Hand-over note, visit to the regional vocational training authority

They run machining workshops in public colleges and will tender for a machine tending cell: a six-axis collaborative arm on its own movable base that loads a milling machine while trainees work nearby. The call-off is 150 cells a year. The published ceiling is €45,000 per cell, delivered.

**The work**
- Aluminium blanks, sawn to 100 x 120 x 38 mm, 1.23 kg each. Trainees lay them in by hand, a few millimetres out.
- At least five blanks per loading, in a carrier that one person lifts off: 20 kg at most when full, standing 850 to 1,100 mm above the floor.
- The machine stands on the cell's right, with 600 mm of free floor between. The vice centre is 1,100 mm from the cell body's right side, up to 300 mm before or behind its front line, and 950 mm high.
- Each blank must reach the vice stop within 0.1 mm. Chips are to be blown off.
- Payload is 6 kg at the tool flange, gripper included. The flange must be ISO 9409-1-50-4-M6, because the colleges own tools for it.

**The site**
- Cells move between rooms through doorways 1,000 mm wide and 2,100 mm high. The goods lifts allow 300 kg.
- Supply is a 230 V, 16 A socket and 0.6 MPa air. Average draw is 500 W.
- Chips and coolant mist are normal.

**Safety**
- There is no fence. Someone coming near from the front must stop the arm, to PL d of ISO 13849-1. Emergency stops must be in reach on both sides, and the mains must lock off.
- A blank must stay gripped if the air fails.
- After a power cut, staff must be able to free a trapped person without tools for at least 15 minutes.

College technicians do the repairs, so a failed drive should be exchangeable on site.

---

## What the vice, the doorway and the trainee ask for

The worst load is 6 kg with the arm stretched level. I put the load's centre 100 mm below the flange. The far corner of the vice zone sets the reach, and the doorway sets depth and height. The body is 1,080 x 800 mm with its main deck at 950 mm.

## Reaching the vice

**1. The arm stands outside the body.** Links of 490 and 585 mm, a 144 mm wrist offset and 190 mm of sideways offset put the flange axis up to 1,229 mm from the base axis at vice height. On a 178 mm riser flush inside the right edge, the far corner would be √(1,189² + 450²) = 1,271 mm away, which is too far. I move the base axis 149 mm outside the body, and the corner comes to 1,052 mm. The arm plate overhangs 242 mm.

**2. Two solid steel outriggers carry it.** Each is 50.8 x 25.4 mm and runs back under the lower deck to two cross rails. At the shoulder's peak torque the moment at the outer rail is about 430 + 66 = 496 N m. Over 2 x 5,460 mm³ that is 45 MPa, or about 55 at the M10 threads, against S235's 235. Stiffness is the weaker side: I estimate 2 mrad of tilt at full stretch.

**3. It does not tip.** About 226 kg of cabinet acts some 0.5 m inside the right-hand casters, giving 1,100 N m. The stretched arm gives about 280 N m the other way, and about 517 at J2's peak torque.

## Six joints from one design

**4. Strain wave reducers with hollow shafts.** A planetary gearbox with 3 arcminutes of play would move the tool 1.1 mm at 1.23 m. A 19-bit encoder on each output resolves 0.015 mm there.

**5. Three sizes cover six axes.** The price ceiling favours one module repeated over six different drives. Static needs, with the arm's own weight estimated:

| Axis | Need, N m | Rated / peak | Brake holds |
|---|---|---|---|
| J1 | acceleration only | 225 / 430 | 323 |
| J2 | 6 x 9.81 x 1.32 = 78, plus 115 for the arm | 225 / 430 | 323 |
| J3 | 6 x 9.81 x 0.83 = 49, plus 48 | 118 / 215 | 157 |
| J4 | about 20 | 40 / 70 | 61 |
| J5 | about 13 | 40 / 70 | 61 |
| J6 | 6 x 9.81 x 0.084 = 5, all of it at the fingers' offset | 40 / 70 | 61 |

J2's motor must give 225 / (101 x 0.78) = 2.9 N m, or 20 A; its board gives 40 A at peak. The crossed roller bearing of J1 takes J2's torque as a tilting moment, which has to be confirmed against the reducer unit's rating. Spring-applied brakes hold the parked arm without motor current, which helps the 500 W average.

**6. Cast housings, drawn tubes.** The shoulder housing milled from solid would start as a 15 kg billet (181 x 166 x 189 mm). Sand-cast A356, machined only where other parts fit, suits 150 of each a year and the price. The links are 6061 tubes with 2.5 mm walls, bonded into the castings. The upper one, Ø108, sees about 193 N m / 21,300 mm³ = 9 MPa.

**7. Power inside, air outside.** The wrist's cable tube has an 8 mm bore. Two power cores and a signal cable fill 6.8 mm of it, so three 4 mm air hoses cannot follow. They run in a Ø27 conduit along the arm. The price is travel: J6 is locked at -95° to +155°, and the other axes at ±180° at most. J4 is locked at -180° to +70°, because at +90° from the parked pose the open fingers would meet the upper arm housing, and at -248° its tube.

## From a loose blank to 0.1 mm

**8. Cameras find the blank, a regrip station squares it.** The tray holds six blanks in nests with 2 mm of play on each side. A 20-megapixel camera spreads about 5,500 pixels over the 544 mm tray, or 0.1 mm per pixel, which uses the whole tolerance. So the arm sets the blank down, and a guided cylinder pushes its free corner with 115 N against four stainless datum blocks. The arm then grips it again.

**9. The tray is aluminium.** Plate 12.7 mm thick, with a window under each blank, weighs 6.4 kg. With handles and blanks it comes to 14.4 kg. In steel it would be 26.6 kg, over the limit.

**10. The gripper opens from 98 to 138 mm** around the 120 mm side. With 150 N at each jaw and friction of 0.4, it holds 120 N against a weight of 12 N. A pilot check valve traps the closing air.

**11. The vision head stands on two Ø35 posts.** Its lights hang 725 mm above the deck, and the top bar ends at 1,889 mm, under the door lintel.

## Trainees without a fence

**12. Two scanners stop the arm.** J1 at 150°/s moves the tool at 2.62 x 1.23 = 3.2 m/s, too fast to rely on contact sensing. The scanners and a two-channel relay drop two contactors in series and the drives' enable line. The upper scanner, on the regrip cover, looks out at about 1.04 m and catches someone who leans over the deck. Alone it would let someone crouching pass under its view, and a blank on the nest blocks part of it to the rear. The price is a second scanner: it stands on a bracket low on the front skin, right of the door, and looks out at 145 + 31 + 20 = 196 mm. Its axis is 55 mm before the skin, too little to stand behind, and the pendant's cable hangs behind that line. Neither sees the whole gap beside the machine, so after a scanner's stop the arm starts again only by hand, from the pendant.

**13. Brakes can be lifted from a battery.** A separate release line lifts the chosen joint's brake while the drives stay dead. 33 Wh at 84 W would last 23.6 minutes; after losses I count on 19.

## A body that passes the lift

**14. A tube frame with thin skins.** The frame is 38.1 mm steel tube with 1.5 mm skins. Skins of 3 mm would add 3.0 m² x 1.5 mm x 7.85 = 35 kg and leave 5 kg of the lift's limit. Flat skins need no bending, which also serves the price.

**15. Single-phase supply.** Two 960 W drive supplies and one of 240 W give 3,120 W together at their peak. At 90% efficiency they draw 3,470 W, under the 3,680 W that the socket gives at a power factor of 1.

## Making

- Frame: sawn tube and bar, welded; skins and decks laser-cut; powder coated together.
- Arm plate, tray and regrip plates: milled from aluminium plate.
- Joint flanges, motor housings and end shields: turned 6061. Motor shafts: 42CrMo4, turned, hardened and ground.
- Caps: injection-moulded ABS. Three sizes follow the joints and a fourth closes the forearm root.
- Hood, brackets and guards: laser-cut 5052 sheet, bent where needed.
- Bought: reducers, motors, brakes, encoders, bearings, gripper, cylinder, valves, cameras, lights, scanners, pendant, controller and switchgear.

## Assembly and service

1. Weld and coat the cabinet; fit casters. Pass the wired mounting plate and controller in through the front door.
2. Bolt on the arm plate, then the riser and base ring, which dowels locate.
3. Build each joint as a closed module, grease it and run it in.
4. Screw the module to its link from outside, slide the housing over it, and fix it from the cap end.
5. Fit boards, harness and caps; then tool, conduit, regrip station, low scanner, vision head, tray and door.
6. Test earth, leaks and stops; calibrate.

To change a drive, a technician supports the arm, opens one cap, takes out the board, undoes the housing's screws and draws off the housing. The link screws then free the module whole.

## Check against the brief

- Vice zone: met. The fingers hold the blank 84 mm off the flange axis, so that axis needs 1,052 + 84 = 1,136 mm at most, of 1,229.
- Free floor: open. Nothing stands on it, but the parked conduit reaches about 460 mm over it and leaves 140 of 600 mm there. The buyer has to say whether people pass.
- Payload 6 kg: met on static torque, with J2 at about 193 of 225 N m; bearing rating to be confirmed.
- Placing within 0.1 mm: to be tested. The outriggers' tilt repeats, but it changes by about 0.2 mm between an empty and a loaded gripper at full stretch, so the vice position must be taught with a blank. The jaws centre the sawn 120 mm side, so half its error moves the squared edge, and 0.2 mm uses the whole tolerance; the saw's tolerance has to be asked for.
- Blanks and carrier: met, six blanks, 14.4 of 20 kg, standing at 950 mm.
- Tool flange: met, four M6 on 50 mm, recess 31.5 mm.
- Blowing off chips: to be tested, with one nozzle beside the gripper.
- Chips and coolant mist: to be tested. The joints have seals, the caps gaskets and the cabinet filter grilles.
- Doorway: met, 895 of 1,000 mm deep over pendant and grilles, 1,889 of 2,100 mm high with the arm parked.
- Mass: 260 kg estimated; to be weighed.
- Supply: not shown. 3,470 W is 15.1 A of 16 at a guessed 90% efficiency and a power factor of 1; at 0.93 it is 16.2 A. Both must come from the supplies' data, or the controller's current limit goes down. The drive supplies give that peak for 4 s at most. Gripper and cylinder are rated for the 0.6 MPa supplied. Average of 500 W: to be tested.
- PL d stop: to be tested, once the level is worked out to ISO 13849-1 and the scanners' field to ISO 13855. The low scanner looks out at 196 mm, too low for someone crouching to pass under, and nothing of the cell stands before it. The cabinet closes its view to the rear, and a blank on the regrip nest blocks part of the upper one's, so someone coming from behind may not be seen; the brief asks for the front.
- Stops on both sides and lockable mains: met, buttons 841 mm up on the left and 795 on the right, padlock eye on the main switch.
- Grip without air: to be tested.
- Release for 15 minutes: 19 by calculation; to be tested.
- Drive exchange on site: to be tried. The module comes out whole, but a stand for the arm, some 34 kg, isn't in the model yet.
- Price: not costed; quotes against the €45,000 are needed before the tender. Repeated joints, sand castings and flat skins serve it.

design.py (build123d, millimetres) builds the pieces and their assembly, and ends with product, the parts list, where each made piece names the folder of its shop programs. Its other words: bodies: what moves as one, the first standing still; joins: how the copies of a body hold; joints: a tree, each at 0 in the pose drawn; stops: copies that meet at the end of a range; couples: gears, screws, belts and cables; cables: drawn only; order: each copy with the way it comes from, and how far; show: about six seconds of the product at work; carries: the load of its use; yearly: how many are made in a year; spec: the ratings, loads, sizes and flows of such a product; drives: what moves each axis; tools: tool points with their payload. Part 1 of 5:

FILE: design.py
"""Machine tending cell: a six-axis collaborative arm on a steel cabinet, with tray, regrip station and vision head."""

from functools import cache
from math import cos, radians, sin, sqrt, tan

from build123d import *


# ---------------------------------------------------------------- fits and fasteners
SLIP, PRESS, BOND, LEAD = 0.04, 0.01, 0.06, 0.4  # off a spigot, on a bearing journal, glue line, lead-in chamfer
SLOT_PLAY = 1  # a slot is so much longer than its dowel is thick
PITCH = {2: 0.4, 3: 0.5, 4: 0.7, 5: 0.8, 6: 1.0, 8: 1.25, 10: 1.5, 12: 1.75}
CORE = {2: 1.6, 3: 2.5, 4: 3.3, 5: 4.2, 6: 5.0, 8: 6.8, 10: 8.5, 12: 10.2}
CLEAR = {2: 2.4, 3: 3.4, 4: 4.5, 5: 5.5, 6: 6.6, 8: 9.0, 10: 11.0}
HEAD = {2: 3.8, 3: 5.5, 4: 7.0, 5: 8.5, 6: 10.0, 8: 13.0, 10: 16.0}  # ISO 4762
KEY = {2: 1.5, 3: 2.5, 4: 3.0, 5: 4.0, 6: 5.0, 8: 6.0, 10: 8.0}
BUTTON = {3: (5.7, 1.65, 2.0), 4: (7.6, 2.2, 2.5), 5: (9.5, 2.75, 3.0), 6: (10.5, 3.3, 4.0)}  # ISO 7380: head, height, key
CLINCH = {4: (5.4, 7.9), 5: (6.4, 8.7)}  # self-clinching nut: shank, body
SINK = 2.24  # ISO 10642: head over thread
POINT = 0.5 / tan(radians(70))  # height of a drill's point over its diameter
BARB, BARB_PLAY = 0.5, 0.25  # depth of a catch, and its room for the sheet's paint

# ---------------------------------------------------------------- joint modules
SEAM = 3  # gap between two links
BOSS, SPIGOT, STEP = 4, 7.5, 1.5  # how far an output flange's boss and its spigot reach into the link; length of the pilots inside a joint
CENTRE, FLOAT, FLEX_ROOM = 0.02, 0.05, 1.5  # play of the seats that centre the wave generator; of the brake disc on each flat; least room beside the flexspline's diaphragm
CLIP_T, CLIP_GROOVE, CLIP_LAND = 1.2, 1.3, 0.9  # snap ring of the fixed bearing, its groove, and the shaft behind that
PIN, PIN_L, PIN_HOLE, LINK_PIN_AT, HOUSING_PIN_AT = 4, 10, 4.2, 0, 180  # dowels that clock a joint on its link and in its housing
FLEX_WALL, SEAL_W, SPRING_T, RING_T, SPACER_H, BOARD_T = 0.8, 4, 1, 3, 10, 1.6
NOTCH, PILOT_PLAY, SHIELD_PLAY = 7, 0.1, 0.07  # lead ways in motor and brake housing; play of a joint in its cast housing, and of the end shield
SQUEEZE = 0.4  # of a seal's lip and seat
CAN_HOLES, SPACER_HOLES, BRAKE_HOLES, UNIT_HOLES, CAP_HOLES = (3, 0), (3, 30), (3, 30), (3, 0), (4, 45)  # count, first angle
MOTOR_LEAD, BRAKE_LEAD, HEAD_AT = 90, 300, 180  # angles round a joint: the phase leads at the board, the brake's lead, the encoder head
WEB_NOTCH = (4.5, 2.5)  # cored ways through a housing's web for the motor's and the brake's leads: depth beyond the pilot bore, corner
TAIL_FLOAT = 0.8  # between the cable tube's shoulder and the tail bearing; the parts between that and the output bearing add up to 0.45 at worst
HEAD_SCREWS, HEAD_H, HEAD_NOSE = 14, 5, 5
PHASE_HOLES, POST_HOLES = (3, 42, 7.2), (2.15, -12, 6)  # diameter, place and pitch: the motor's leads in the large board, the bullet posts in the small one
MOTOR_PLUG = (8.4, 21.8, 26)  # MR60, mated
SIGNAL, THIN_LEAD = 3, 2  # the cable beside the two power cores; the leads of brake and encoder head
SIGNAL_PADS, GH_PADS = {"large": ((44, -16), (-20, -16)), "small": ((31.5, -12.6), (-18.5, 1.7))}, 1.95  # on each board, where that cable comes in and goes on; from a socket's middle to its pads


class Size:
    """One size of joint. z runs from the face of the driven link toward the cap. phase_at: the angle at which the phase leads leave the motor; socket_at: that of the board's encoder socket."""

    def __init__(self, **sizes):
        self.__dict__.update(sizes)
        self.journal, self.bearing_d, self.bearing_w = self.bearing
        self.tail_bore, self.tail_d, self.tail_w = self.tail
        self.can_d = self.pilot_d - 2
        self.can_pcd = (self.can_d + self.stator_d) / 2
        self.end_d, self.flats, self.rotor_bore = self.journal - 1, self.journal - 3, self.journal + 4
        self.cam_flats, self.lip_d, self.lip_seat = self.journal - 2.5, *self.lip
        self.flange_d, self.boss_d, self.brim_bore = self.barrel_d - 9, self.ring_d + 3, self.ring_d + 6
        self.brake_d = self.stator_d - 2
        self.brake_pcd = self.brake_d - 8
        self.head_r = self.tail_d / 2 + 7
        self.z_roller = self.flange_t + self.ring_w
        self.z_brim = self.z_roller + self.roller_w
        self.z_foot = self.z_brim + self.brim_t
        self.z_seat = self.z_foot + self.foot_t
        self.z_web = self.z_seat + self.web_t
        self.z_cam = (self.flange_t + 3, self.z_roller - 1)
        self.z_nose = self.z_cam[1] + 3
        self.z_tip = self.flange_t + STEP - SEAL_W
        self.z_spring = self.z_nose + SEAL_W + STEP
        self.z_front = self.z_spring + SPRING_T
        self.z_floor = self.z_foot + 2
        self.z_stack = self.z_floor + 1 + self.turns
        self.z_can = self.z_stack + self.stack + self.turns + 3
        self.z_rear = self.z_can
        self.z_brake = self.z_rear + self.bearing_w
        self.z_flats = self.z_brake + CLIP_GROOVE + CLIP_LAND
        self.z_ring = self.z_brake + self.brake_h + 0.5
        self.z_tail = self.z_ring + RING_T + 1
        self.z_top = self.z_tail + self.tail_w + 1
        self.z_board = self.z_top + SPACER_H
        self.z_bolt = self.bolt + 0.3 - BOSS
        self.z_unit = self.z_seat - 0.5 - self.unit_screw
        self.bolt_holes, self.link_holes = (self.bolts, 180 / self.bolts), (self.links, 180 / self.links)
        self.link_thread = self.link_screw - self.flange_t + 1.2


LARGE = Size(name="32", barrel_d=166, rim_w=10, plate_t=12, cap_h=8, spigot_d=60, pilot_d=100, web_t=9.5, gear_d=142, ring_d=110, flex_d=82, out_pcd=100, fix_pcd=132, link_pcd=150,
             bolt=5, bolts=12, link_bolt=4, links=12, out_screw=30, link_screw=12, unit_screw=30, fix_screw=30, can_screw=45, brake_screw=20,
             flange_t=5, ring_w=18, roller_w=21, brim_t=4, foot_t=7, stator_d=85, stator_bore=53, stack=26, turns=5, bearing=(35, 47, 7), seal_d=42, lip=(30, 37), tail=(20, 32, 7),
             shaft_bore=25, tube=(22.225, 17.5), brake_h=18.5, board_d=108, board_hole=20, board_pcd=75.5, core=3.4, phase=2.2, notch_w=9, phase_at=150, socket_at=240,
             watts=750, kt=0.14, ratio=100, rated=225, peak=430, holds=3.2, grams=dict(ring=480, flex=330, cam=330, inner=560, outer=880, stator=520, rotor=150, brake=380))
MEDIUM = Size(name="25", barrel_d=144, rim_w=10, plate_t=11.5, cap_h=10, spigot_d=46, pilot_d=84, web_t=8.5, gear_d=110, ring_d=85, flex_d=64, out_pcd=77, fix_pcd=102, link_pcd=124,
              bolt=4, bolts=12, link_bolt=4, links=8, out_screw=25, link_screw=12, unit_screw=25, fix_screw=25, can_screw=40, brake_screw=16,
              flange_t=5, ring_w=13, roller_w=15.5, brim_t=4, foot_t=6, stator_d=69, stator_bore=42, stack=18, turns=4.5, bearing=(25, 37, 7), seal_d=32, lip=(22, 28), tail=(15, 24, 5),
              shaft_bore=18.5, tube=(17.462, 12.5), brake_h=14.5, board_d=108, board_hole=20, board_pcd=75.5, core=2.8, phase=2.2, notch_w=9, phase_at=150, socket_at=240,
              watts=480, kt=0.1, ratio=120, rated=118, peak=215, holds=1.3, grams=dict(ring=210, flex=160, cam=150, inner=270, outer=400, stator=260, rotor=80, brake=230))
SMALL = Size(name="17", barrel_d=104, rim_w=9, plate_t=10, cap_h=12, spigot_d=32, pilot_d=66, web_t=7, gear_d=80, ring_d=60, flex_d=44, out_pcd=54, fix_pcd=74, link_pcd=88,
             bolt=3, bolts=12, link_bolt=3, links=8, out_screw=20, link_screw=10, unit_screw=20, fix_screw=20, can_screw=35, brake_screw=16,
             flange_t=4, ring_w=10, roller_w=12, brim_t=4, foot_t=5, stator_d=50, stator_bore=30, stack=14, turns=4, bearing=(17, 26, 5), seal_d=23, lip=(14, 22), tail=(10, 19, 5),
             shaft_bore=12, tube=(11.112, 8), brake_h=14.5, board_d=80, board_hole=12, board_pcd=57, core=1.8, phase=1.6, notch_w=7, phase_at=MOTOR_LEAD, socket_at=HEAD_AT,
             watts=200, kt=0.09, ratio=100, rated=40, peak=70, holds=0.6, grams=dict(ring=85, flex=70, cam=60, inner=130, outer=190, stator=105, rotor=30, brake=130))
SIZES = (LARGE, MEDIUM, SMALL)

# ---------------------------------------------------------------- cast housings
WALL, RIM_T, SPOT_D, SPOT, CAST_FILLET = 4, 11, 10, 1.6, 2.5
MOUTH, SOCKET, SHELF, LOCK_IN = 7.5, 30, 3, 18  # depth of a seal's seat and of a tube's socket, ledge under the tube, place of its screw
CAP_WALL, CAP_THREAD, GASKET_T, GASKET_GAP, CAP_STOP = 3, 6.5, 2, 1.4, 6  # a cap stands on four stops, which set the squeeze of its foam gasket
BADGE, BADGE_Z, BADGE_AT = (54, 96, 0.8), 88, 192  # blank plate on the shoulder: size, height of its middle, angle from the branch
UPPER_TUBE, FORE_TUBE, TUBE_WALL = 107.95, 82.55, 2.5
TUBE_PLAY, LOCK_HOLE, LOCK_L = 0.3, 5.2, 8  # room for epoxy round a drawn tube; hole and length of its clocking screw


class Shell:
    """A T-shaped housing: z along its barrel from the seam, x along the branch, which is a stub for the next joint or a neck for a tube."""

    def __init__(self, name, size, length, slant, side, reach, blend, stub=None, tube=None, oval=None, lock=1, driven=False, lid=None):
        self.__dict__.update(locals())
        self.lid = lid or size  # the barrel tapers to a smaller cap
        self.start = 0 if driven else SEAM
        self.rim = Plane((0, 0, length), (cos(radians(slant)), 0, sin(radians(slant))), (-sin(radians(slant)), 0, cos(radians(slant))))
        self.branch = Plane((0, 0, side), (0, 0, 1), (1, 0, 0))
        self.mouth = self.branch.offset(reach)
        if tube:
            self.lock_at = Plane((reach - LOCK_IN, lock * oval[1], side), (1, 0, 0), (0, lock, 0))


class Lid:
    name, barrel_d, rim_w, cap_h = "root", 128, 10, 9


SHOULDER = Shell("Shoulder housing", LARGE, 189, 0, 96, 98, 6, stub=LARGE)
UPPER = Shell("Upper arm housing", LARGE, 155, 0, 68, 122, 4, tube=UPPER_TUBE, oval=(60, 70), lock=1)
ELBOW = Shell("Elbow housing", MEDIUM, 130, 10, 66, 108, 3, tube=UPPER_TUBE, oval=(59, 71), lock=-1)
ROOT = Shell("Forearm root", MEDIUM, 99, 10, 54, 138, 5, tube=FORE_TUBE, oval=(47, 53), lock=-1, driven=True, lid=Lid)
WRIST_1 = Shell("Wrist 1 housing", SMALL, 121, 10, 72, 92, 4, tube=FORE_TUBE, oval=(46, 47.5), lock=1)
WRIST_2 = Shell("Wrist 2 housing", SMALL, 146, 10, 72, 72, 6, stub=SMALL)
WRIST_3 = Shell("Wrist 3 housing", SMALL, 121, 10, 72, 72, 6, stub=SMALL)

# ---------------------------------------------------------------- cabinet
WIDTH, DEPTH, DECK_Z, LOW_Z, STEP_X = 1080, 800, 950, 842, 35
SKIN, DECK_T, FLOOR_T, BOX, BOX_WALL, VENT = 1.52, 6.35, 3.04, 38.1, 2, 4.2
CASTER_H, FOOT_T, FOOT = 87, 12.7, 100
SILL_Z = CASTER_H + FOOT_T
IN_X = WIDTH / 2 - SKIN
POST_X, POST_Y = IN_X - BOX / 2, (SKIN + BOX / 2, DEPTH - SKIN - BOX / 2)
STEP_POST_X = STEP_X - SKIN - BOX / 2
UPPER_RAIL_Z, LOW_RAIL_Z, BASE_RAIL_Z = DECK_Z - DECK_T - BOX / 2, LOW_Z - DECK_T - BOX / 2, SILL_Z + BOX / 2
FLOOR_Z = SILL_Z + BOX + FLOOR_T
DOOR_X, DOOR_Z, DOOR_W, DOOR_H, DOOR_GAP, DOOR_LAP = -98, 504, 608, 546, 2, 6
LATCH_SPAN, LATCH_Z, LATCH, LATCH_BODY, LATCH_THROW = 356, 743, (42, 55), (34, 40), 8
LIP, TOE, LATCH_PLAY, STIFFENER_L = (40, 30, 6.35), (8, SKIN + 1), 0.6, 500  # hooks at the door's foot, room behind the rebate, tube across the door
LAMP_X, LAMP_Z, LAMP, LAMP_BODY = -252, 840, (448, 18), (440, 12)
STOP_Z, STOP_D, STOP_RIM = (841, 795), 46, 26  # left and right; the guard collar
STOP_KNOB, STOP_GAP = (28, 19), (26, 32)  # the knob stands 5 beyond the collar and latches after 4; the collar's two gaps at foot and rim
STOP_HOLE, STOP_WAY, STOP_LEAD_DROP, STOP_SCREWS, STOP_FOOT, STOP_BASE = 22.5, 16, 60, 37, 4, 12  # ways in post and skin for a lead with its M12 plug; the button's own base
GLAND_Y, GLAND_HOLE, PORT_HOLE = 90, 20.4, 14.4
MAINS_Z, AIR_IN_Z, AIR_OUT_Z, PENDANT_GLAND_Z, ARM_GLAND = 296, 319, 303, 679, (280, 820)
FAN_AT, FAN, FAN_HOLES, GRILLE_AT, GRILLE, GRILLE_FOOT = (-300, 760), 120, 105, (300, 300), (128, 14), 3
SWITCH_AT, SWITCH, SWITCH_BODY, SWITCH_SCREWS, SWITCH_T = (560, 720), 80, 48, 62, 4  # on the left side: y and z
REGULATOR_AT, DUMP_AT, AIR_SCREWS, AIR_FOOT, AIR_AXIS, DUMP_GLAND = (660, 420), (540, 420), 60, 3, 28, (540, 560)  # likewise
LANYARD_Z, EYE = (745, 810), (20, 18, 3)  # on the door and over it
BASE_XY, RISER_BOLTS = (689, 150), 160
BEAM_W, BEAM_H = 50.8, 25.4
BEAM_Y = (BASE_XY[1] - RISER_BOLTS / 2, BASE_XY[1] + RISER_BOLTS / 2)
PLATE_X, PLATE_Y, PLATE_T = (WIDTH / 2, 782), (BEAM_Y[0] - BEAM_W / 2, BEAM_Y[1] + BEAM_W / 2), 12.7
BEAM_Z = LOW_Z - PLATE_T - BEAM_H / 2
BEAM_BOLTS, TIE_X, TIE_SCREWS = (565, 720), 742, 11
BASE_PIN, BASE_PIN_L, BASE_PINS = 8, 20, 153  # two dowels at each end of the riser
RISER, RISER_H, RISER_FOOT, RISER_NOTCH, RISER_BORE, RISER_FILLET = 177.8, 128, 14, 18, 140, 3.5
RING_H, RING_FOOT, RING_BOLTS, RING_BORE, RING_THREAD_L, PLUG_D, PLUG_Z = 48, 10, 131, 140, 23, 20, 24

# electrics
PANEL_X, PANEL, PANEL_T, PANEL_FOOT, STAY_L = -98, (520, 400), 2.66, 45, 150
PANEL_Y, STAYS = DEPTH - SKIN - STAY_L - PANEL_T, (PANEL[0] - 60, PANEL[1] - 15)  # span and height of the two stays to the back skin
RAIL_L, RAIL_Z, RAIL_H, RAIL_W = 480, (260, 440), 7.5, 35  # top-hat rails TS 35 of IEC 60715
DIN_UNITS = {"Mains filter": (0, [-265], 45, 110, 80), "Drive supply": (0, [-170, -45], 110, 125, 150), "Control supply": (0, [50], 40, 125, 113), "Buffer battery": (0, [106], 63, 120, 100),
             "Main breaker": (1, [-300], 36, 85, 72), "Drive breaker": (1, [-200], 36, 85, 72), "Drive contactor": (1, [-130, -65], 55, 110, 120),
             "Safety relay": (1, [0], 45, 100, 115), "Terminal strip": (1, [85], 90, 60, 48)}  # rail, x of each, width, height, depth
END_STOP = (5, 44, 35)  # one at each side of a heavy supply
CONTROLLER_AT, CONTROLLER = (-98, 330), (495, 200, 227)
COMPUTER_AT, COMPUTER = (-180, 130), (230, 130, 70)
EAR = 10
EARTH_XY, LUG_T, DOOR_EARTH = (210, 560), 1, (DOOR_X + 250, SKIN, DOOR_Z - 200)

# ---------------------------------------------------------------- tray, regrip station, valves, pendant
TRAY_XY, TRAY, TRAY_T, NEST_DEPTH, TRAY_PINS = (-254, 238), (544, 440), 12.7, 3.7, 500
BLANK, BLANK_PITCH = (100, 120, 38), (160, 150)
NEST, NEST_WINDOW, TRAY_PIN_HOLE = (BLANK[0] + 4, BLANK[1] + 4, 7), (BLANK[0] - 24, BLANK[1] - 24, 10), 9
NEST_RELIEF, NEST_LEAD = 11, 1  # at a blank's square corners; lead-in
HANDLE_SPAN, HANDLE_PITCH, HANDLE_D, HANDLE_H, HANDLE_PAIR = 508, 110, 12, 52, 298
COVER_X, COVER, COVER_SCREWS, CLEAT = 188, (290, 300, 151), 113, (260, 15.875, 15.875)
COVER_TOP = LOW_Z + COVER[2]
REGRIP_XY, REGRIP_BASE, REGRIP_NEST, REGRIP_T = (180, 170), (236, 196), (200, 170), 9.53
REGRIP_BOLTS, DATUM, DATUM_SCREWS, DATUM_LEAD, DATUM_SPAN = (180, 150), (24, 16, 9.53), 12, 1.5, 76  # a finger comes down between two datums
DATUMS = [place for k in (-1, 1) for place in (Pos(-BLANK[0] / 2 - DATUM[1] / 2, k * DATUM_SPAN / 2) * Rot(0, 0, 90), Pos(k * DATUM_SPAN / 2, BLANK[1] / 2 + DATUM[1] / 2))]
PUSH_ANGLE = -45  # the pusher works on the free corner, toward all four datums
PUSH_AT = Pos(BLANK[0] / 2, -BLANK[1] / 2) * Rot(0, 0, PUSH_ANGLE)
PUSH_X, PUSH_STROKE, PUSHER, PUSHER_SCREWS, PUSH_PIN, PUSH_PINS = 6, 15, (18, 24), 9, (8, 10), 16
PUSH_SLOT = (PUSHER[0] + PUSH_STROKE + 2, PUSHER[1] + 2, 3.5)
CYLINDER_X, CYLINDER, CYLINDER_HOLES, CYLINDER_WAY = -66, (80, 70, 28), (60, 32), (-108, 17, 74)  # the last is its opening in the cover: from, to, width
GUIDE_D, GUIDE_SPAN, GUIDE_END, GUIDE_PLAY = 10, 52, -90, 0.04  # the cylinder's two guide rods
SCANNER_XY, SCANNER, SCANNER_HOLES = (186, 34), (48, 31, 41), 36  # side, height of base, of head
LOW_SCANNER = (310, -55, 145)  # the second one, so low that nobody passes under its view
SCANNER_BRACKET, SCANNER_GLAND = (60, 80, 40, 40), (370, 160)  # its bracket's width, reach, height and span of screws; the lead's way through the front skin
VALVES_XY, VALVES, GUARD_T, GUARD_SCREWS = (468, 248), (96, 90, 46), 3.04, (76, 40)
FRONT_GUARD, REAR_GUARD, GUARD_CORNER = (104, 54, 0), (104, 62, -17), 11  # width, height, offset
ANCHOR_X, ANCHOR_TURN, ANCHOR_TILT, ANCHOR_H, ANCHOR_SCREWS = -28, 27, 25, 20, 46  # clamp at the conduit's end
DECK_HOLES = {"Deck": (380, 330), "Regrip": (250, 150), "Loom": (246, 604)}  # sealed ways by the valves, under the regrip station and by the post
DECK_LINES = {"Deck": ((8, 0, 7), (5, 8, -2), (4, -8, -2), (4, 0, -8)), "Regrip": ((4, -7, 2), (4, 6, 4), (5, 0, -7)), "Loom": ((18, 0, 0),)}  # diameter, x and y of each line in them
WAY_D, DECK_WAY = 24, 32
PENDANT_X, PENDANT_Z, PENDANT, PENDANT_EAR, SCREEN, BEZEL, SCREEN_DROP = 375, 681, (321, 275, 58), (66, 30, 24), (217, 136), (257, 182), 17
BUTTON_Z, BUTTON_X = 101, (-131, -96, 100, 135)
HOOK_T, HOOK_W, HOOK_BACK, HOOK_REACH, HOOK_Z, HOOK_LIP, HOOK_SCREWS, HOOK_SCREW_Z = 3.04, 43, 80, 44, 802, 21, 64, 828
RIVET_NUT, RIVET_SWELL = 6, 0.15  # hole of a rivet nut, and how far its knurl bites when it is set

# ---------------------------------------------------------------- vision head
MAST_X, MAST_Y, MAST_D, MAST_TOP = (-456, 188), 660, 34.925, 1876
MAST_L, MAST_THREAD_L = MAST_TOP - DECK_Z, 16
MAST_FLATS, MAST_FLAT_Z, MAST_TURN = (30, 22), 205, -35  # for a spanner: across and length, height over the mast's foot, the way that they face
HUB_BORE, BAR_BORE = 35, 35.5
HUB_D, HUB_FLANGE, HUB_T, HUB_HOLES, SOCKET_H, COLLAR_H = 63, 76, 10, 57, 81, 58
SLIT, SLIT_Z, PINCH_X, PINCH_SEAT, PINCH_THREAD, PINCH_NOTCH = 1.6, 34, 23.5, 9, 13, (18, 10, 4.5)  # a collar's slits, and the screw across them
BAR_L, BAR_W, BAR_T, BAR_Z, TOP_BAR_L, BAR_SCREWS = 736, 80, 12.7, (1672, 1826), 722, (-390, -252, -24)
HOOD_X, HOOD, HOOD_Z, HOOD_PLATE, TRIM, TRIM_T = -252, (549, 617, 139), 1688, 3.04, 12.7, 1.5
HOOD_WAY = (HOOD[0] / 2 - 30, HOOD_Z + 30)
LIGHT, LIGHT_T, LIGHT_Y, LIGHT_HOLE, LIGHT_SCREWS, DIFFUSER = (552, 290), 10, (144, 436), 60, (535, 260), (520, 286)
CAMERA, LENS, CAMERA_Z, CAMERA_BEAM, CAMERA_SUNK = (29, 42), (36, 50), 1715, (19.05, 38.1), 3.5  # only the lenses' rims look out

# ---------------------------------------------------------------- tool; z from the face of the tool flange, x toward the right
FLANGE_H, FLANGE_BOSS, ISO_PCD, ISO_RECESS, ISO_PIN = 26, 3, 50, 31.5, 6  # ISO 9409-1-50-4-M6
ISO_BOSS, ISO_PIN_AT, SOCKET_AT, SOCKET_THREAD, SOCKET_WAY = 63, 45, 225, 11, 44
ADAPTER_D, ADAPTER_H, ARM_T, NECK_D, NECK_H = 92, 13, 3.04, 64, 39
ADAPTER_GRIP, SHEET_PCD, PLATE_PIN_AT, PLATE_THREAD = 16, 79, 22.5, 14
GRIP_PLATE, GRIP_X, GRIPPER, GRIP_BOLTS = (118, 110, 9.53), -6, (110, 84, 66), (99, 60)
GRIP_Z = -(ADAPTER_H + NECK_H + GRIP_PLATE[2])
JAW_STROKE, JAW_T, JAW_X, JAW_H, RODS, RODS_AT, PISTON_D, ROD_D = 20, 10, (-11, 49), 72, (31, 21), (19, -22), 16, 8
RACK, RACK_AT = (4, 6), (-30, -56)
FINGER_T, FINGER_BAR, FINGER_SCREWS, PAD, PAD_AT = 9.53, 25, (-46, 1, 38), (44, 47, 3), (-84, -107)
NOZZLE_BLOCK, NOZZLE_L, NOZZLE_BORE = (30, 38, 15), 108, 3
NOZZLE_X, NOZZLE_D, FITTING_Z, FITTING_HOLE, CONDUIT_D, BRACKET_X = -96, 20, 9, 25.4, 27, (-120, -60)
NOZZLE_Y, NOZZLE_SCREWS, NOZZLE_ARM_W = 50, (20, 28), 46  # the nozzle stands behind the conduit's mouth, so the hoses have room to bend
HOSE, HOSE_GRIP, PUSH_IN_D, PUSH_IN_L = 4, 10, 10, 14  # the tool's hoses and how deep they go into a fitting; that fitting
VALVE_BLOCK, PILOT_AT, BRANCH_L = (26, 20, 14), (-8, -5), 20  # the gripper's check valve; its pilot port and the branched fitting that feeds it
FITTING_THREAD, FITTING_NUT = 25, 5

# ---------------------------------------------------------------- the arm's axes
HEADING, LEAN, DROOP = 31.5, 29, 11.5  # arm plane from the cabinet's front, upper arm from upright, forearm from level
UPPER_ARM, FOREARM = 490, 585
J4_TOP = 70  # at 90 the open fingers would meet the upper arm housing
CONDUIT_TURN, CONDUIT_J6 = 180, (-95, 155)  # limits with the conduit fitted: each way on most axes; on joint 6, where the conduit and its fitting stay 15 clear of the wrist
BAND_W, LINER_W, LINER_T, BAND_T, BAND_BOLTS, HOLDER_H = 18, 28, 3, 1, 13, 92
UPPER_BANDS, FORE_BANDS = (138, UPPER_ARM - 124), (160, FOREARM - 118)

X, Y, Z = Vector(1, 0, 0), Vector(0, 1, 0), Vector(0, 0, 1)
ACROSS = Vector(-sin(radians(HEADING)), cos(radians(HEADING)), 0)
AHEAD = Vector(-cos(radians(HEADING)), -sin(radians(HEADING)), 0)
UP_ARM = Z * cos(radians(LEAN)) - AHEAD * sin(radians(LEAN))
DOWN_ARM = AHEAD * cos(radians(DROOP)) - Z * sin(radians(DROOP))


class Joint:
    """An axis: its housing's frame, and the frame of what its output is bolted to."""

    def __init__(self, number, nth, shell, origin, z, x, out_x, case, driven, speed, limits):
        self.__dict__.update(locals())
        self.name, self.size, self.rotor = f"J{number}", shell.size, f"J{number} rotor"
        self.plane = Plane(origin, x, z)
        self.at, self.out = Location(self.plane), Location(Plane(origin, out_x, z))
        self.branch = origin + z * shell.side


J1 = Joint(1, 1, SHOULDER, Vector(*BASE_XY, LOW_Z + RISER_H + RING_H), Z, ACROSS, X, "shoulder", "cabinet", 150, (-360, 360))
J2 = Joint(2, 2, UPPER, J1.branch + ACROSS * SHOULDER.reach, ACROSS, UP_ARM, Z, "upper arm", "shoulder", 150, (-360 - LEAN, 360 - LEAN))
ELBOW_BEND = 90 + LEAN + DROOP
J3 = Joint(3, 1, ELBOW, J2.branch + UP_ARM * UPPER_ARM - ACROSS * ELBOW.side, ACROSS, -UP_ARM, DOWN_ARM, "upper arm", "forearm", 180, (ELBOW_BEND - 160, ELBOW_BEND + 160))
ROOT_PLANE = Plane(J3.origin, DOWN_ARM, -ACROSS)
FORE_START = J3.origin - ACROSS * ROOT.side
J4 = Joint(4, 1, WRIST_1, FORE_START + DOWN_ARM * FOREARM + ACROSS * WRIST_1.side, -ACROSS, -DOWN_ARM, -AHEAD, "forearm", "wrist 1", 230, (-360 + DROOP, 360 + DROOP))
J5 = Joint(5, 2, WRIST_2, J4.origin + ACROSS * WRIST_2.reach + AHEAD * WRIST_2.side, -AHEAD, -ACROSS, Z, "wrist 1", "wrist 2", 230, (-360, 360))
J6 = Joint(6, 3, WRIST_3, J5.origin + AHEAD * WRIST_3.reach - Z * WRIST_3.side, Z, -AHEAD, X, "wrist 2", "tool", 230, (-360, 360))
JOINTS = (J1, J2, J3, J4, J5, J6)
UPPER_LINE = Plane(J2.branch, ACROSS.cross(UP_ARM), UP_ARM)  # z along the tube, x toward its back
FORE_LINE = Plane(FORE_START, ACROSS.cross(DOWN_ARM), DOWN_ARM)  # z along the tube, x upward
UPPER_TUBE_L = UPPER_ARM - UPPER.reach - ELBOW.reach + 2 * SOCKET
FORE_TUBE_L = FOREARM - ROOT.reach - WRIST_1.reach + 2 * SOCKET
TOOL = J6.out * Pos(0, 0, -FLANGE_H)
TOOL_SOCKET = Rot(0, 0, SOCKET_AT) * Location(Plane(((SMALL.barrel_d - 1) / 2, 0, -15), Y, X))


# ================================================================ features
def circle_of(pcd, count, first, z=0):
    """Places evenly spaced on a pitch circle."""
    return [Pos(pcd / 2 * cos(radians(first + 360 * k / count)), pcd / 2 * sin(radians(first + 360 * k / count)), z) for k in range(count)]


def grid(dx, dy, x=0, y=0, z=0):
    """The corners of a rectangle; two places if one side is 0."""
    return [Pos(x + i * dx / 2, y + k * dy / 2, z) for i in ((-1, 1) if dx else (0,)) for k in ((-1, 1) if dy else (0,))]


def on(frame, places):
    return [(Location(frame) if isinstance(frame, Plane) else frame) * place for place in places]


def raised(places, z):
    return [Pos(0, 0, z) * place for place in places]


FLIP = Rot(180, 0, 0)


def flipped(places):
    return [place * FLIP for place in places]


def half_section(*corners):
    """The sketch of a turned shape from (diameter, z) corners; a third number chamfers that corner."""
    points, plain = [], [Vector(c[0] / 2, c[1]) for c in corners]
    for k, corner in enumerate(corners):
        near = (plain[k - 1], plain[(k + 1) % len(plain)]) if len(corner) > 2 else ()
        points += [plain[k] + (other - plain[k]).normalized() * corner[2] for other in near] or [plain[k]]
    with BuildSketch(Plane.XZ) as section:
        with BuildLine():
            Polyline(*points, close=True)
        make_face()
    return section.sketch


def ring_section(outside, bore, z0, z1, edge=0.3):
    return half_section((bore, z0, edge), (outside, z0, edge), (outside, z1, edge), (bore, z1, edge))


def outline(plane, *corners):
    with BuildSketch(plane) as shape:
        with BuildLine():
            Polyline(*corners, close=True)
        make_face()
    return shape.sketch


def disc(plane, d, places=(Pos(),)):
    with BuildSketch(plane) as shape:
        with Locations(*places):
            Circle(d / 2)
    return shape.sketch


def panel(plane, w, h, r=0, places=(Pos(),)):
    with BuildSketch(plane) as shape:
        with Locations(*places):
            RectangleRounded(w, h, r) if r else Rectangle(w, h)
    return shape.sketch


def dowel_slot(place, d, turn=0):
    """It fits its dowel across, and leaves it free along the line to the other one."""
    with BuildSketch(Plane(place)) as shape:
        SlotOverall(d + SLOT_PLAY, d + SLIP, rotation=turn)
    return shape.sketch


def hexagon(plane, across_flats):
    with BuildSketch(plane) as shape:
        RegularPolygon(across_flats / 2, 6, major_radius=False)
    return shape.sketch


def level(z):
    return Plane.XY.offset(z)


def holes(places, d, depth):
    """Plain holes, each down the z axis of its place."""
    add([place * Solid.make_cylinder(d / 2, depth, Plane((0, 0, -depth))) for place in places], mode=Mode.SUBTRACT)


def formed_holes(places, *corners):
    cutter = Solid.revolve(half_section((0, corners[0][1]), *corners).face(), 360, Axis.Z)
    add([place * cutter for place in places], mode=Mode.SUBTRACT)


def tapped(places, d, depth):
    """Blind threads: the tap drill goes three pitches deeper."""
    drilled = depth + 3 * PITCH[d]
    formed_holes(places, (d, 0), (d, -depth), (CORE[d], -depth), (CORE[d], -drilled), (0, -drilled - POINT * CORE[d]))


def counterbored(places, d, sunk, depth):
    formed_holes(places, (HEAD[d] + 1, 0), (HEAD[d] + 1, -sunk), (CLEAR[d], -sunk), (CLEAR[d], -depth), (0, -depth))


def countersunk(places, d, depth):
    formed_holes(places, (SINK * d, 0), (CLEAR[d], (CLEAR[d] - SINK * d) / 2), (CLEAR[d], -depth), (0, -depth))


def flange(edge, length, t, height, radius):
    """A flange bent square from a sheet. edge: origin in the middle of the bend's start, on the sheet's outside; x outward, y the way it is bent."""
    out = radius + t
    with BuildSketch(edge) as bend:
        Polygon((0, 0), (out, 0), (out, height), (radius, height), (radius, out), (0, out), align=None)
        with Locations((0, out)):
            Circle(radius, mode=Mode.SUBTRACT)
        with BuildSketch(mode=Mode.SUBTRACT):
            Rectangle(out, out, align=(Align.MIN, Align.MIN))
            with Locations((0, out)):
                Circle(out, mode=Mode.SUBTRACT)
    extrude(bend.sketch, length / 2, both=True)


def edge_at(origin, outward, bent):
    return Plane(origin, outward, outward.cross(bent))


# ================================================================ standard parts
@cache
def make_cap_screw(d, length):
    with BuildPart() as screw:
        revolve(half_section((0, -length), (d, -length, 0.12 * d), (d, 0), (HEAD[d], 0), (HEAD[d], d, 0.08 * d), (0, d)), Axis.Z)
        extrude(hexagon(level(d), KEY[d]), -0.55 * d, mode=Mode.SUBTRACT)
    return screw.part


@cache
def make_button_screw(d, length):
    head, height, key = BUTTON[d]
    with BuildPart() as screw:
        revolve(half_section((0, -length), (d, -length, 0.12 * d), (d, 0), (head, 0), (head, 0.15 * height), (0.85 * head, 0.55 * height), (0.55 * head, height), (0, height)), Axis.Z)
        extrude(hexagon(level(height), key), -0.6 * height, mode=Mode.SUBTRACT)
    return screw.part


@cache
def make_sunk_screw(d, length):
    with BuildPart() as screw:
        revolve(half_section((0, -length), (d, -length, 0.1 * d), (d, (1 - SINK) * d / 2), (SINK * d, 0), (0, 0)), Axis.Z)
        extrude(hexagon(Plane.XY, 0.65 * d), -0.44 * d, mode=Mode.SUBTRACT)
    return screw.part


@cache
def make_set_screw(d, length):
    with BuildPart() as screw:
        revolve(half_section((0, -length), (d, -length, 0.15 * d), (d, 0), (0, 0)), Axis.Z)
        extrude(hexagon(Plane.XY, d / 2), -d / 2, mode=Mode.SUBTRACT)
    return screw.part


@cache
def make_clinch_nut(d):
    shank, body = CLINCH[d]
    with BuildPart() as nut:
        revolve(half_section((d, -0.9), (shank, -0.9), (shank, 0), (body, 0), (body, 2), (d, 2)), Axis.Z)
    return nut.part


@cache
def make_rivet_nut():
    """M4, knurled, as set in a 6 mm hole."""
    with BuildPart() as nut:
        shank = RIVET_NUT + RIVET_SWELL
        revolve(half_section((4, -10), (shank, -10, 0.3), (shank, 0), (9, 0), (9, 1), (4.6, 1), (4.6, -4), (4, -4)), Axis.Z)
    return nut.part


@cache
def make_dowel(d, length):
    with BuildPart() as pin:
        revolve(half_section((0, 0), (d, 0, LEAD), (d, length, LEAD), (0, length)), Axis.Z)
    return pin.part


@cache
def make_inner_ring(bore, outside, width):
    with BuildPart() as ring:
        revolve(ring_section(bore + 0.32 * (outside - bore), bore, 0, width), Axis.Z)
        revolve(ring_section(outside, bore + 0.2 * (outside - bore), 0.3 * width, 0.7 * width), Axis.Z, mode=Mode.SUBTRACT)
    return ring.part


@cache
def make_outer_ring(bore, outside, width):
    """With the balls and shields."""
    with BuildPart() as ring:
        revolve(ring_section(outside, bore + 0.32 * (outside - bore) + 0.5, 0, width), Axis.Z)
        revolve(ring_section(outside - 1, bore + 0.2 * (outside - bore) + SLIP, 0.3 * width + SLIP / 2, 0.7 * width - SLIP / 2), Axis.Z)
    return ring.part


# ================================================================ links
def neck_sections(shell, inside):
    """Ovals along a neck, which narrows to the round socket of its tube."""
    along, across = shell.oval
    lip = shell.tube / 2 + 4
    if inside:
        bore, a, b, ledge = shell.tube / 2 - SHELF, along - WALL - 1, across - WALL - 1, shell.reach - SOCKET - 4
        rows = [(0, a, b), (ledge - 14, a, b), (ledge - 6, a - (a - bore) * 0.25, b - (b - bore) * 0.25), (ledge, bore, bore)]
    else:
        rows = [(0, along, across), (shell.reach - 14, along, across), (shell.reach - 7, along - (along - lip) * 0.2, across - (across - lip) * 0.2), (shell.reach - 2, along - (along - lip) * 0.6, across - (across - lip) * 0.6), (shell.reach, lip, lip)]
    sections = []
    for x, a, b in rows:
        with BuildSketch(Plane((x, 0, shell.side), -Y, X)) as section:
            Ellipse(b, a) if b > a + 0.01 else Circle(a)
        sections.append(section.sketch)
    return sections


def barrel(shell, wall, start):
    def across(z):
        return shell.size.barrel_d + (shell.lid.barrel_d - shell.size.barrel_d) * z / shell.length - 2 * wall
    end = shell.length + 40
    return half_section((0, start), (across(start), start), (across(end), end), (0, end))


@cache
def skin_of(shell):
    """The outside of a housing: barrel and branch, blended, cut off at the cap."""
    with BuildPart() as skin:
        revolve(barrel(shell, 0, -20), Axis.Z)
        if shell.stub:
            extrude(disc(shell.branch, shell.stub.barrel_d - 2), shell.reach)
        else:
            sections = neck_sections(shell, False)
            extrude(sections[0], shell.reach - 14)
        fillet(skin.edges().filter_by(GeomType.BSPLINE), shell.blend)
        if shell.tube:
            loft(sections[1:], ruled=True)
        split(bisect_by=shell.rim, keep=Keep.BOTTOM)
        split(bisect_by=level(shell.start), keep=Keep.TOP)
    return skin.part


def web_notches(s, z):
    """In line with the two places where leads leave a joint, so they lie along it unharmed while the housing goes over. Each lies between two screws."""
    depth, corner = WEB_NOTCH
    return panel(level(z), 4 * depth, s.notch_w, corner, [Rot(0, 0, angle) * Pos(s.pilot_d / 2 - depth, 0) for angle in (s.phase_at, BRAKE_LEAD)])


@cache
def room_of(shell, stock=0):
    """The cored inside of a housing, with stock left on the faces that are machined."""
    s = shell.size
    web = panel(level(s.z_seat - 1), 400, 400)  # carries the joint
    with BuildPart() as room:
        revolve(barrel(shell, WALL, s.plate_t if shell.driven else -20), Axis.Z)
        split(bisect_by=shell.rim.offset(-RIM_T), keep=Keep.BOTTOM)
        if shell.stub:
            extrude(disc(shell.branch, shell.stub.barrel_d - 4 - 2 * WALL), shell.reach - shell.stub.plate_t)
        if not shell.driven:
            extrude(web, s.web_t + 1, mode=Mode.SUBTRACT)
        fillet({edge for face in room.faces().filter_by(GeomType.PLANE) for edge in face.edges() if face.center().Z > 0}, CAST_FILLET)
        if shell.stub:
            extrude(disc(shell.mouth.offset(-shell.stub.plate_t), shell.stub.spigot_d - 2 * stock), shell.stub.plate_t + 20)
        else:
            sections = neck_sections(shell, True)
            with BuildPart():
                extrude(sections[0], shell.reach - SOCKET - 18)
                loft(sections[1:], ruled=True)
                if not shell.driven:
                    extrude(web, s.web_t + 1, mode=Mode.SUBTRACT)
                extrude(sections[-1], SOCKET + 24)
        extrude(disc(level(shell.side), shell.lid.barrel_d - 2 * s.rim_w), shell.length - shell.side + 40)
        if shell.driven:
            extrude(disc(level(-20), s.spigot_d - 2 * stock), s.plate_t + 20)
        else:
            extrude(disc(level(s.z_seat - 1), s.pilot_d - 2 * stock), s.web_t + 1)
            extrude(web_notches(s, s.z_seat - 1), s.web_t + 1)
    return room.part


def cap_places(shell):
    return on(shell.rim, circle_of(shell.lid.barrel_d - shell.lid.rim_w - 1, *CAP_HOLES))


def oval_wall(shell):
    return shell.oval[1] - shell.tube / 2


def link_screws(s, z=0):
    return circle_of(s.link_pcd, *s.link_holes, z)


def link_pin(s, z=0):
    return circle_of(s.fix_pcd, 1, LINK_PIN_AT, z)


def housing_pin(s, z):
    return circle_of(s.fix_pcd, 1, HOUSING_PIN_AT, z)


def output_face(frame, s):
    """Recess, pilot bore, threads and dowel hole for a joint's output flange."""
    floor = -BOSS - 0.5
    formed_holes([Location(frame)], (s.boss_d + 2, 0), (s.boss_d + 2, floor), (s.spigot_d + 2 * LEAD, floor), (s.spigot_d, floor - LEAD), (s.spigot_d, -s.plate_t - 1), (0, -s.plate_t - 1))
    tapped(on(frame, link_screws(s)), s.link_bolt, s.link_thread)
    holes(on(frame, link_pin(s)), PIN, PIN_L - s.flange_t + 1)


@cache
def make_housing(shell):
    s = shell.size
    with BuildPart() as housing:
        add(skin_of(shell))
        add(room_of(shell), mode=Mode.SUBTRACT)
        if shell.driven:
            output_face(Plane((0, 0, 0), X, -Z), s)
        else:  # seats of the gap seal and the motor housing
            extrude(disc(level(SEAM), s.barrel_d - 5), MOUTH, mode=Mode.SUBTRACT)
            extrude(disc(level(s.z_seat - 1), s.gear_d + 3), 1, mode=Mode.SUBTRACT)
            formed_holes([Pos(0, 0, s.z_seat) * FLIP], (s.pilot_d + 2 * LEAD, 0), (s.pilot_d, -LEAD), (0, -LEAD))
            if s is LARGE:  # the screws bear on a turned face, or on spot faces
                holes([Pos(0, 0, s.z_web)], s.fix_pcd + SPOT_D, SPOT)
            else:
                holes(circle_of(s.fix_pcd, *s.bolt_holes, s.z_web), SPOT_D, SPOT)
            holes(circle_of(s.fix_pcd, *s.bolt_holes, s.z_web), CLEAR[s.bolt], s.web_t)
            holes(housing_pin(s, s.z_web), PIN_HOLE, s.web_t)
        if shell.stub:
            output_face(shell.mouth, shell.stub)
        else:
            formed_holes([Location(shell.mouth)], (shell.tube + TUBE_PLAY + 2 * LEAD, 0), (shell.tube + TUBE_PLAY, -LEAD), (shell.tube + TUBE_PLAY, -SOCKET), (0, -SOCKET))
            holes([Location(shell.lock_at.offset(1))], 5, oval_wall(shell) + 2)
        tapped(cap_places(shell), 3, CAP_THREAD)
    return housing.part


def tube_locks(d, length):
    return [Location(Plane((d / 2, 0, z), Z, X)) for z in (SOCKET - LOCK_IN, length - SOCKET + LOCK_IN)]


@cache
def make_link_tube(d, length):
    """Bonded in the sockets of two housings; a set screw in each housing reaches into it and clocks it."""
    with BuildPart() as tube:
        extrude(disc(Plane.XY, d), length)
        extrude(disc(Plane.XY, d - 2 * TUBE_WALL), length, mode=Mode.SUBTRACT)
        holes(tube_locks(d, length), LOCK_HOLE, 2 * TUBE_WALL)
    return tube.part


def make_upper_tube():
    return make_link_tube(UPPER_TUBE, UPPER_TUBE_L)


def make_forearm_tube():
    return make_link_tube(FORE_TUBE, FORE_TUBE_L)


def dome(s, inset):
    """Half section under a cap's crown, or under its inside."""
    r, foot = s.barrel_d / 2, s.barrel_d / 2 - s.rim_w
    with BuildSketch(Plane.XZ) as section:
        with BuildLine():
            if inset:
                crown = TangentArc((0, s.cap_h - inset), (foot - 1, CAP_WALL + 0.5 - inset), tangent=(1, 0))
                Polyline(crown @ 1, (foot - 0.5, 0), (0, 0), crown @ 0)
            else:
                crown = TangentArc((0, s.cap_h), (foot, CAP_WALL + 0.5), tangent=(1, 0))
                Polyline(crown @ 1, (r - 1, CAP_WALL + 0.5), (r - 0.1, CAP_WALL - 0.5), (r, 0), (0, 0), crown @ 0)
        make_face()
    return section.sketch


@cache
def make_cap(s):
    with BuildPart() as cap:
        revolve(dome(s, 0), Axis.Z)
        revolve(dome(s, CAP_WALL), Axis.Z, mode=Mode.SUBTRACT)
        screws = circle_of(s.barrel_d - s.rim_w - 1, *CAP_HOLES)
        extrude(disc(Plane.XY, CAP_STOP, screws), -GASKET_GAP)
        holes(raised(screws, CAP_WALL + 0.5), CLEAR[3], CAP_WALL + 0.5 + GASKET_GAP)
    return cap.part


@cache
def make_cap_gasket(s):
    with BuildPart() as gasket:
        extrude(disc(Plane.XY, s.barrel_d - 1), GASKET_T)
        holes([Pos(0, 0, GASKET_T)], s.barrel_d - 2 * s.rim_w - 2, GASKET_T)
        holes(circle_of(s.barrel_d - s.rim_w - 1, *CAP_HOLES, GASKET_T), CAP_STOP + 0.2, GASKET_T)
    return gasket.part


def make_shoulder_plate():
    """Self-adhesive, and laid round the barrel."""
    w, h, t = BADGE
    with BuildPart() as plate:
        revolve(half_section(*[(LARGE.barrel_d + 2 * r, BADGE_Z + z) for r, z in ((0, -h), (t, -h), (t, h), (0, h))]), Axis.Z)
        extrude(panel(Plane.YZ, w, h, 4, [Pos(0, BADGE_Z)]), LARGE.barrel_d, mode=Mode.INTERSECT)
    return plate.part


def base_pins(z=0):
    return grid(0, BASE_PINS, z=z)


def base_slot():
    return dowel_slot(base_pins()[1], BASE_PIN, 90)


PLUG_PLACE = Location(Plane(((LARGE.barrel_d - 1) / 2, 0, PLUG_Z), Y, X))


def make_base_ring():
    s, ear = LARGE, 12
    with BuildPart() as base:
        with BuildSketch() as foot:
            Circle(s.barrel_d / 2)
            for angle in (45, -45):
                SlotCenterToCenter(RING_BOLTS * sqrt(2), 2 * ear, rotation=angle)
            fillet(foot.vertices().filter_by(lambda v: Vector(v).length < s.barrel_d / 2 + 0.1), 10)
        extrude(amount=RING_FOOT)
        extrude(disc(level(RING_FOOT), s.barrel_d - 1), RING_H - RING_FOOT)
        extrude(disc(Plane.XY, RING_BORE), RING_H - s.plate_t, mode=Mode.SUBTRACT)
        output_face(level(RING_H), s)
        holes(grid(RING_BOLTS, RING_BOLTS, z=RING_FOOT), CLEAR[10], RING_FOOT)
        holes(flipped(base_pins()[:1]), BASE_PIN, BASE_PIN_L / 2 + 1)
        extrude(base_slot(), BASE_PIN_L / 2 + 1, mode=Mode.SUBTRACT)
        holes([PLUG_PLACE], PLUG_D, 20)
    return base.part


def make_base_plug():
    """Angled power and bus connector, on its socket in the base ring."""
    with BuildPart() as plug:
        revolve(half_section((0, -12), (PLUG_D, -12, 1), (PLUG_D, 0), (27, 0), (27, 14), (24, 14), (24, 44), (21, 48), (21, 68, 4), (0, 68)), Axis.Z)
        extrude(disc(Plane((0, 0, 56), X, -Y), 17), 24)
    return plug.part


def make_tool_flange():
    """ISO 9409-1-50-4-M6 below; z = 0 is the face that joint 6 is bolted to."""
    s, face = SMALL, -FLANGE_H
    with BuildPart() as part:
        revolve(half_section((s.boss_d + 2, 0), (s.barrel_d - 1, 0, 0.5), (s.barrel_d - 1, face + FLANGE_BOSS, 1), (ISO_BOSS - SLIP, face + FLANGE_BOSS), (ISO_BOSS - SLIP, face, LEAD),
                             (ISO_RECESS, face, LEAD), (ISO_RECESS, face + 6), (24, face + 6), (24, -SPIGOT - 1), (s.spigot_d, -SPIGOT - 1), (s.spigot_d, -BOSS - 0.5, LEAD), (s.boss_d + 2, -BOSS - 0.5)), Axis.Z)
        tapped(link_screws(s), s.link_bolt, s.link_thread)
        holes(link_pin(s), PIN, PIN_L - s.flange_t + 1)
        tapped(flipped(circle_of(ISO_PCD, 4, 0, face)), 6, 12)
        holes(flipped(circle_of(ISO_PCD, 1, ISO_PIN_AT, face)), ISO_PIN, 8)
        formed_holes([TOOL_SOCKET], (8, 0), (8, -SOCKET_THREAD), (7, -SOCKET_THREAD), (7, -SOCKET_WAY), (0, -SOCKET_WAY))
    return part.part


def make_tool_socket():
    """M8, eight pins, IEC 61076-2-104."""
    with BuildPart() as socket:
        revolve(half_section((0, -8), (8, -8, 0.5), (8, 0), (11, 0), (11, 3), (8, 3), (8, 9), (0, 9)), Axis.Z)
    return socket.part

# ================================================================ inside a joint
def two_flats(s, z, across, play):
    """The shaft's end, with its two flats."""
    with BuildSketch(level(z)) as section:
        Circle(s.end_d / 2 + play)
        Rectangle(across + 2 * play, s.journal + 2, mode=Mode.INTERSECT)
    return section.sketch


@cache
def make_output_flange(s):
    """Closes the reducer. Its rim stands out beyond that, so the finished joint is screwed to its link from outside."""
    pilot, bore, top = s.flex_d + 4 - SLIP, s.tail_bore + BOND, s.flange_t + STEP
    with BuildPart() as part:
        revolve(half_section((bore, -SPIGOT, LEAD), (s.spigot_d - SLIP, -SPIGOT, LEAD), (s.spigot_d - SLIP, -BOSS), (s.boss_d, -BOSS, LEAD), (s.boss_d, 0), (s.flange_d, 0, LEAD), (s.flange_d, s.flange_t, LEAD),
                             (pilot, s.flange_t), (pilot, top, LEAD), (s.lip_seat, top, LEAD), (s.lip_seat, s.z_tip), (s.lip_d + 2, s.z_tip), (s.lip_d + 2, s.z_tip - 1), (bore, s.z_tip - 1, 0.3)), Axis.Z)
        counterbored(flipped(circle_of(s.out_pcd, *s.bolt_holes, -BOSS)), s.bolt, BOSS + s.z_bolt, BOSS + s.flange_t)
        holes(link_screws(s, s.flange_t), CLEAR[s.link_bolt], s.flange_t)
        holes(link_pin(s, s.flange_t), PIN, s.flange_t)
    return part.part


@cache
def make_cable_tube(s):
    """Turns with the output, shields the harness from the motor shaft and carries the output encoder's ring. It slides in the tail bearing, which takes no axial load."""
    (outside, bore), shoulder, end = s.tube, s.z_tail - TAIL_FLOAT, s.z_top + 0.5 + RING_T + 1
    with BuildPart() as tube:
        revolve(half_section((bore, -SPIGOT, LEAD), (s.tail_bore, -SPIGOT, 0.3), (s.tail_bore, s.z_tip - 1), (outside, s.z_tip - 1), (outside, shoulder),
                             (s.tail_bore - 0.02, shoulder), (s.tail_bore - 0.02, end, 0.3), (bore, end, LEAD)), Axis.Z)
    return tube.part


@cache
def make_rigid_ring(s):
    z0, z1, teeth = s.flange_t, s.z_roller, s.flex_d + 0.4
    with BuildPart() as ring:
        revolve(half_section((s.flex_d + 4, z0, LEAD), (s.ring_d, z0, LEAD), (s.ring_d, z1, LEAD), (teeth, z1, LEAD), (teeth, z0 + 2), (s.flex_d + 4, z0 + 2)), Axis.Z)
        holes(circle_of(s.out_pcd, *s.bolt_holes, z1), CLEAR[s.bolt], s.ring_w)
    return ring.part


def unit_screws(s, z):
    return circle_of(s.fix_pcd, *UNIT_HOLES, z)


@cache
def make_flexspline(s):
    """Silk-hat type. Only its thick brim is clamped and centres the motor; the diaphragm is free on both sides."""
    bore, z0, back = s.flex_d - 2 * FLEX_WALL, s.z_cam[0] - 0.5, s.z_brim + FLEX_WALL
    with BuildPart() as cup:
        revolve(half_section((bore, z0), (s.flex_d, z0), (s.flex_d, s.z_brim), (s.gear_d, s.z_brim), (s.gear_d, s.z_foot), (s.brim_bore, s.z_foot, 0.3), (s.brim_bore, back), (bore, back, 0.3)), Axis.Z)
        holes(circle_of(s.fix_pcd, *s.bolt_holes, s.z_foot), CLEAR[s.bolt], s.brim_t)
        holes(unit_screws(s, s.z_foot), CLEAR[3], s.brim_t)
    return cup.part


@cache
def make_wave_generator(s):
    """Cam and flexible bearing, drawn round."""
    (z0, z1), outside = s.z_cam, s.flex_d - 2 * FLEX_WALL - 0.2
    with BuildPart() as cam:
        revolve(half_section((0, z0), (outside, z0, LEAD), (outside, z1, LEAD), (0.75 * outside, z1), (0.75 * outside, z1 - 2), (s.journal + 6, z1 - 2), (s.journal + 6, z1), (0, z1)), Axis.Z)
        extrude(two_flats(s, z0, s.cam_flats + BOND, CENTRE / 2), z1 - z0, mode=Mode.SUBTRACT)
        formed_holes([Pos(0, 0, z1)], (s.end_d + 0.6, 0), (s.end_d, -0.3), (0, -0.3))
    return cam.part


def output_threads(s):
    return flipped(circle_of(s.out_pcd, *s.bolt_holes, s.z_roller))


@cache
def make_roller_inner(s):
    z0, z1, outside = s.z_roller, s.z_brim - FLEX_ROOM, s.ring_d + 4
    with BuildPart() as ring:
        revolve(half_section((s.flex_d + 2, z0), (s.ring_d, z0), (s.ring_d, z0 - STEP), (outside, z0 - STEP), (outside, z1, 0.3), (s.flex_d + 2, z1)), Axis.Z)
        holes(output_threads(s), s.bolt, 2 * s.bolt + 2)
    return ring.part


@cache
def make_roller_outer(s):
    bore, step, width = s.ring_d + 4.1, s.z_brim - FLEX_ROOM, s.z_brim - s.z_unit
    with BuildPart() as ring:
        revolve(half_section((bore, s.z_unit, LEAD), (s.gear_d, s.z_unit, LEAD), (s.gear_d, s.z_brim, LEAD), (s.brim_bore, s.z_brim), (s.brim_bore, step), (bore, step)), Axis.Z)
        holes(circle_of(s.fix_pcd, *s.bolt_holes, s.z_brim), s.bolt, width)
        holes(unit_screws(s, s.z_brim), CLEAR[3], width)
    return ring.part


def lead_way(angle, z, depth):
    """A notch across a rim, on one side."""
    with BuildSketch(level(z)) as way:
        Rectangle(80, NOTCH, rotation=angle, align=(Align.MIN, Align.CENTER))
    extrude(way.sketch, depth, mode=Mode.SUBTRACT)


@cache
def make_motor_housing(s):
    nose, pilot, seat = s.bearing_d + 7, s.brim_bore - CENTRE, s.stator_d + BOND
    with BuildPart() as can:
        revolve(half_section((s.seal_d, s.z_nose, LEAD), (nose, s.z_nose, LEAD), (nose, s.z_foot - STEP), (pilot, s.z_foot - STEP, LEAD), (pilot, s.z_foot), (s.gear_d, s.z_foot, LEAD),
                             (s.gear_d, s.z_seat, LEAD), (s.pilot_d - PILOT_PLAY, s.z_seat), (s.pilot_d - PILOT_PLAY, s.z_web - 1, LEAD), (s.can_d, s.z_web - 1), (s.can_d, s.z_can, LEAD),
                             (seat, s.z_can, LEAD), (seat, s.z_stack), (s.stator_d - 3, s.z_stack), (s.stator_d - 3, s.z_floor), (s.bearing_d, s.z_floor, LEAD), (s.bearing_d, s.z_spring),
                             (s.journal + 5, s.z_spring), (s.journal + 5, s.z_nose + SEAL_W), (s.seal_d, s.z_nose + SEAL_W)), Axis.Z)
        holes(circle_of(s.fix_pcd, *s.bolt_holes, s.z_seat), CLEAR[s.bolt], s.foot_t)
        holes(unit_screws(s, s.z_seat), 3, s.foot_t)
        holes(housing_pin(s, s.z_seat), PIN, s.foot_t)
        tapped(circle_of(s.can_pcd, *CAN_HOLES, s.z_can), 3, 10)
        lead_way(s.phase_at, s.z_can, -NOTCH)
    return can.part


def shaft_section(s):
    """Half section of the motor shaft, without its groove and flats."""
    journal, shoulder, seat = s.journal + PRESS, s.journal + 2.5, s.rotor_bore - BOND
    z_collar, z_end = s.z_front + s.bearing_w, s.z_ring + RING_T
    return half_section((s.shaft_bore, s.z_tip), (s.lip_d, s.z_tip, LEAD), (s.lip_d, s.z_cam[0]), (s.end_d, s.z_cam[0], 0.3), (s.end_d, s.z_cam[1]), (journal, s.z_cam[1], 0.1), (journal, z_collar), (shoulder, z_collar),
                        (shoulder, s.z_stack - 2), (s.rotor_bore + 3, s.z_stack - 2), (s.rotor_bore + 3, s.z_stack), (seat, s.z_stack), (seat, s.z_stack + s.stack + 1, 0.3), (shoulder, s.z_stack + s.stack + 1),
                        (shoulder, s.z_rear), (journal, s.z_rear), (journal, s.z_flats, 0.2), (s.end_d, s.z_flats), (s.end_d, z_end, 0.3), (s.shaft_bore, z_end))


@cache
def make_motor_shaft(s):
    """Located both ways by the rear bearing, between a shoulder and a snap ring."""
    with BuildPart() as shaft:
        revolve(shaft_section(s), Axis.Z)
        revolve(half_section((s.end_d, s.z_brake), (s.journal + 1, s.z_brake), (s.journal + 1, s.z_brake + CLIP_GROOVE), (s.end_d, s.z_brake + CLIP_GROOVE)), Axis.Z, mode=Mode.SUBTRACT)
        extrude(panel(level(s.z_cam[0]), 10, s.journal, places=grid(s.cam_flats + 10, 0)), s.z_cam[1] - s.z_cam[0], mode=Mode.SUBTRACT)
        extrude(panel(level(s.z_flats), 10, s.journal, places=grid(s.flats + 10, 0)), s.brake_h + RING_T, mode=Mode.SUBTRACT)
    return shaft.part


@cache
def make_snap_ring(s):
    with BuildPart() as ring:
        revolve(ring_section(s.journal + 2.5, s.end_d, s.z_brake, s.z_brake + CLIP_T, 0.1), Axis.Z)
        extrude(panel(level(s.z_brake), 2, 6, places=[Pos(0, s.journal / 2)]), CLIP_T, mode=Mode.SUBTRACT)
    return ring.part


@cache
def make_stator(s):
    """Lamination stack with potted end turns."""
    z0, z1, coil = s.z_stack, s.z_stack + s.stack, s.stator_d - 5
    with BuildPart() as stator:
        revolve(half_section((s.stator_bore, z0), (s.stator_bore + 2, z0), (s.stator_bore + 2, z0 - s.turns, 1), (coil, z0 - s.turns, 1), (coil, z0), (s.stator_d, z0, 0.3), (s.stator_d, z1, 0.3),
                             (coil, z1), (coil, z1 + s.turns, 1), (s.stator_bore + 2, z1 + s.turns, 1), (s.stator_bore + 2, z1), (s.stator_bore, z1)), Axis.Z)
    return stator.part


@cache
def make_plain_ring(outside, bore, z0, width):
    with BuildPart() as ring:
        revolve(ring_section(outside, bore, z0, z0 + width), Axis.Z)
    return ring.part


def make_rotor(s):
    return make_plain_ring(s.stator_bore - 1, s.rotor_bore, s.z_stack, s.stack)


def make_shaft_seal(s):
    return make_plain_ring(s.seal_d + SQUEEZE / 2, s.journal - SQUEEZE, s.z_nose, SEAL_W)


def make_bore_seal(s):
    """In the output flange, on the motor shaft's ground tip: it keeps the reducer's grease out of the shaft's bore."""
    return make_plain_ring(s.lip_seat + SQUEEZE / 2, s.lip_d - SQUEEZE, s.z_tip, SEAL_W)


def make_wave_spring(s):
    """Under the front bearing, which slides in its seat; it preloads both. Its free height is 2.5; drawn flat"""
    return make_plain_ring(s.bearing_d - 0.3, s.bearing_d - 4, s.z_spring, SPRING_T)
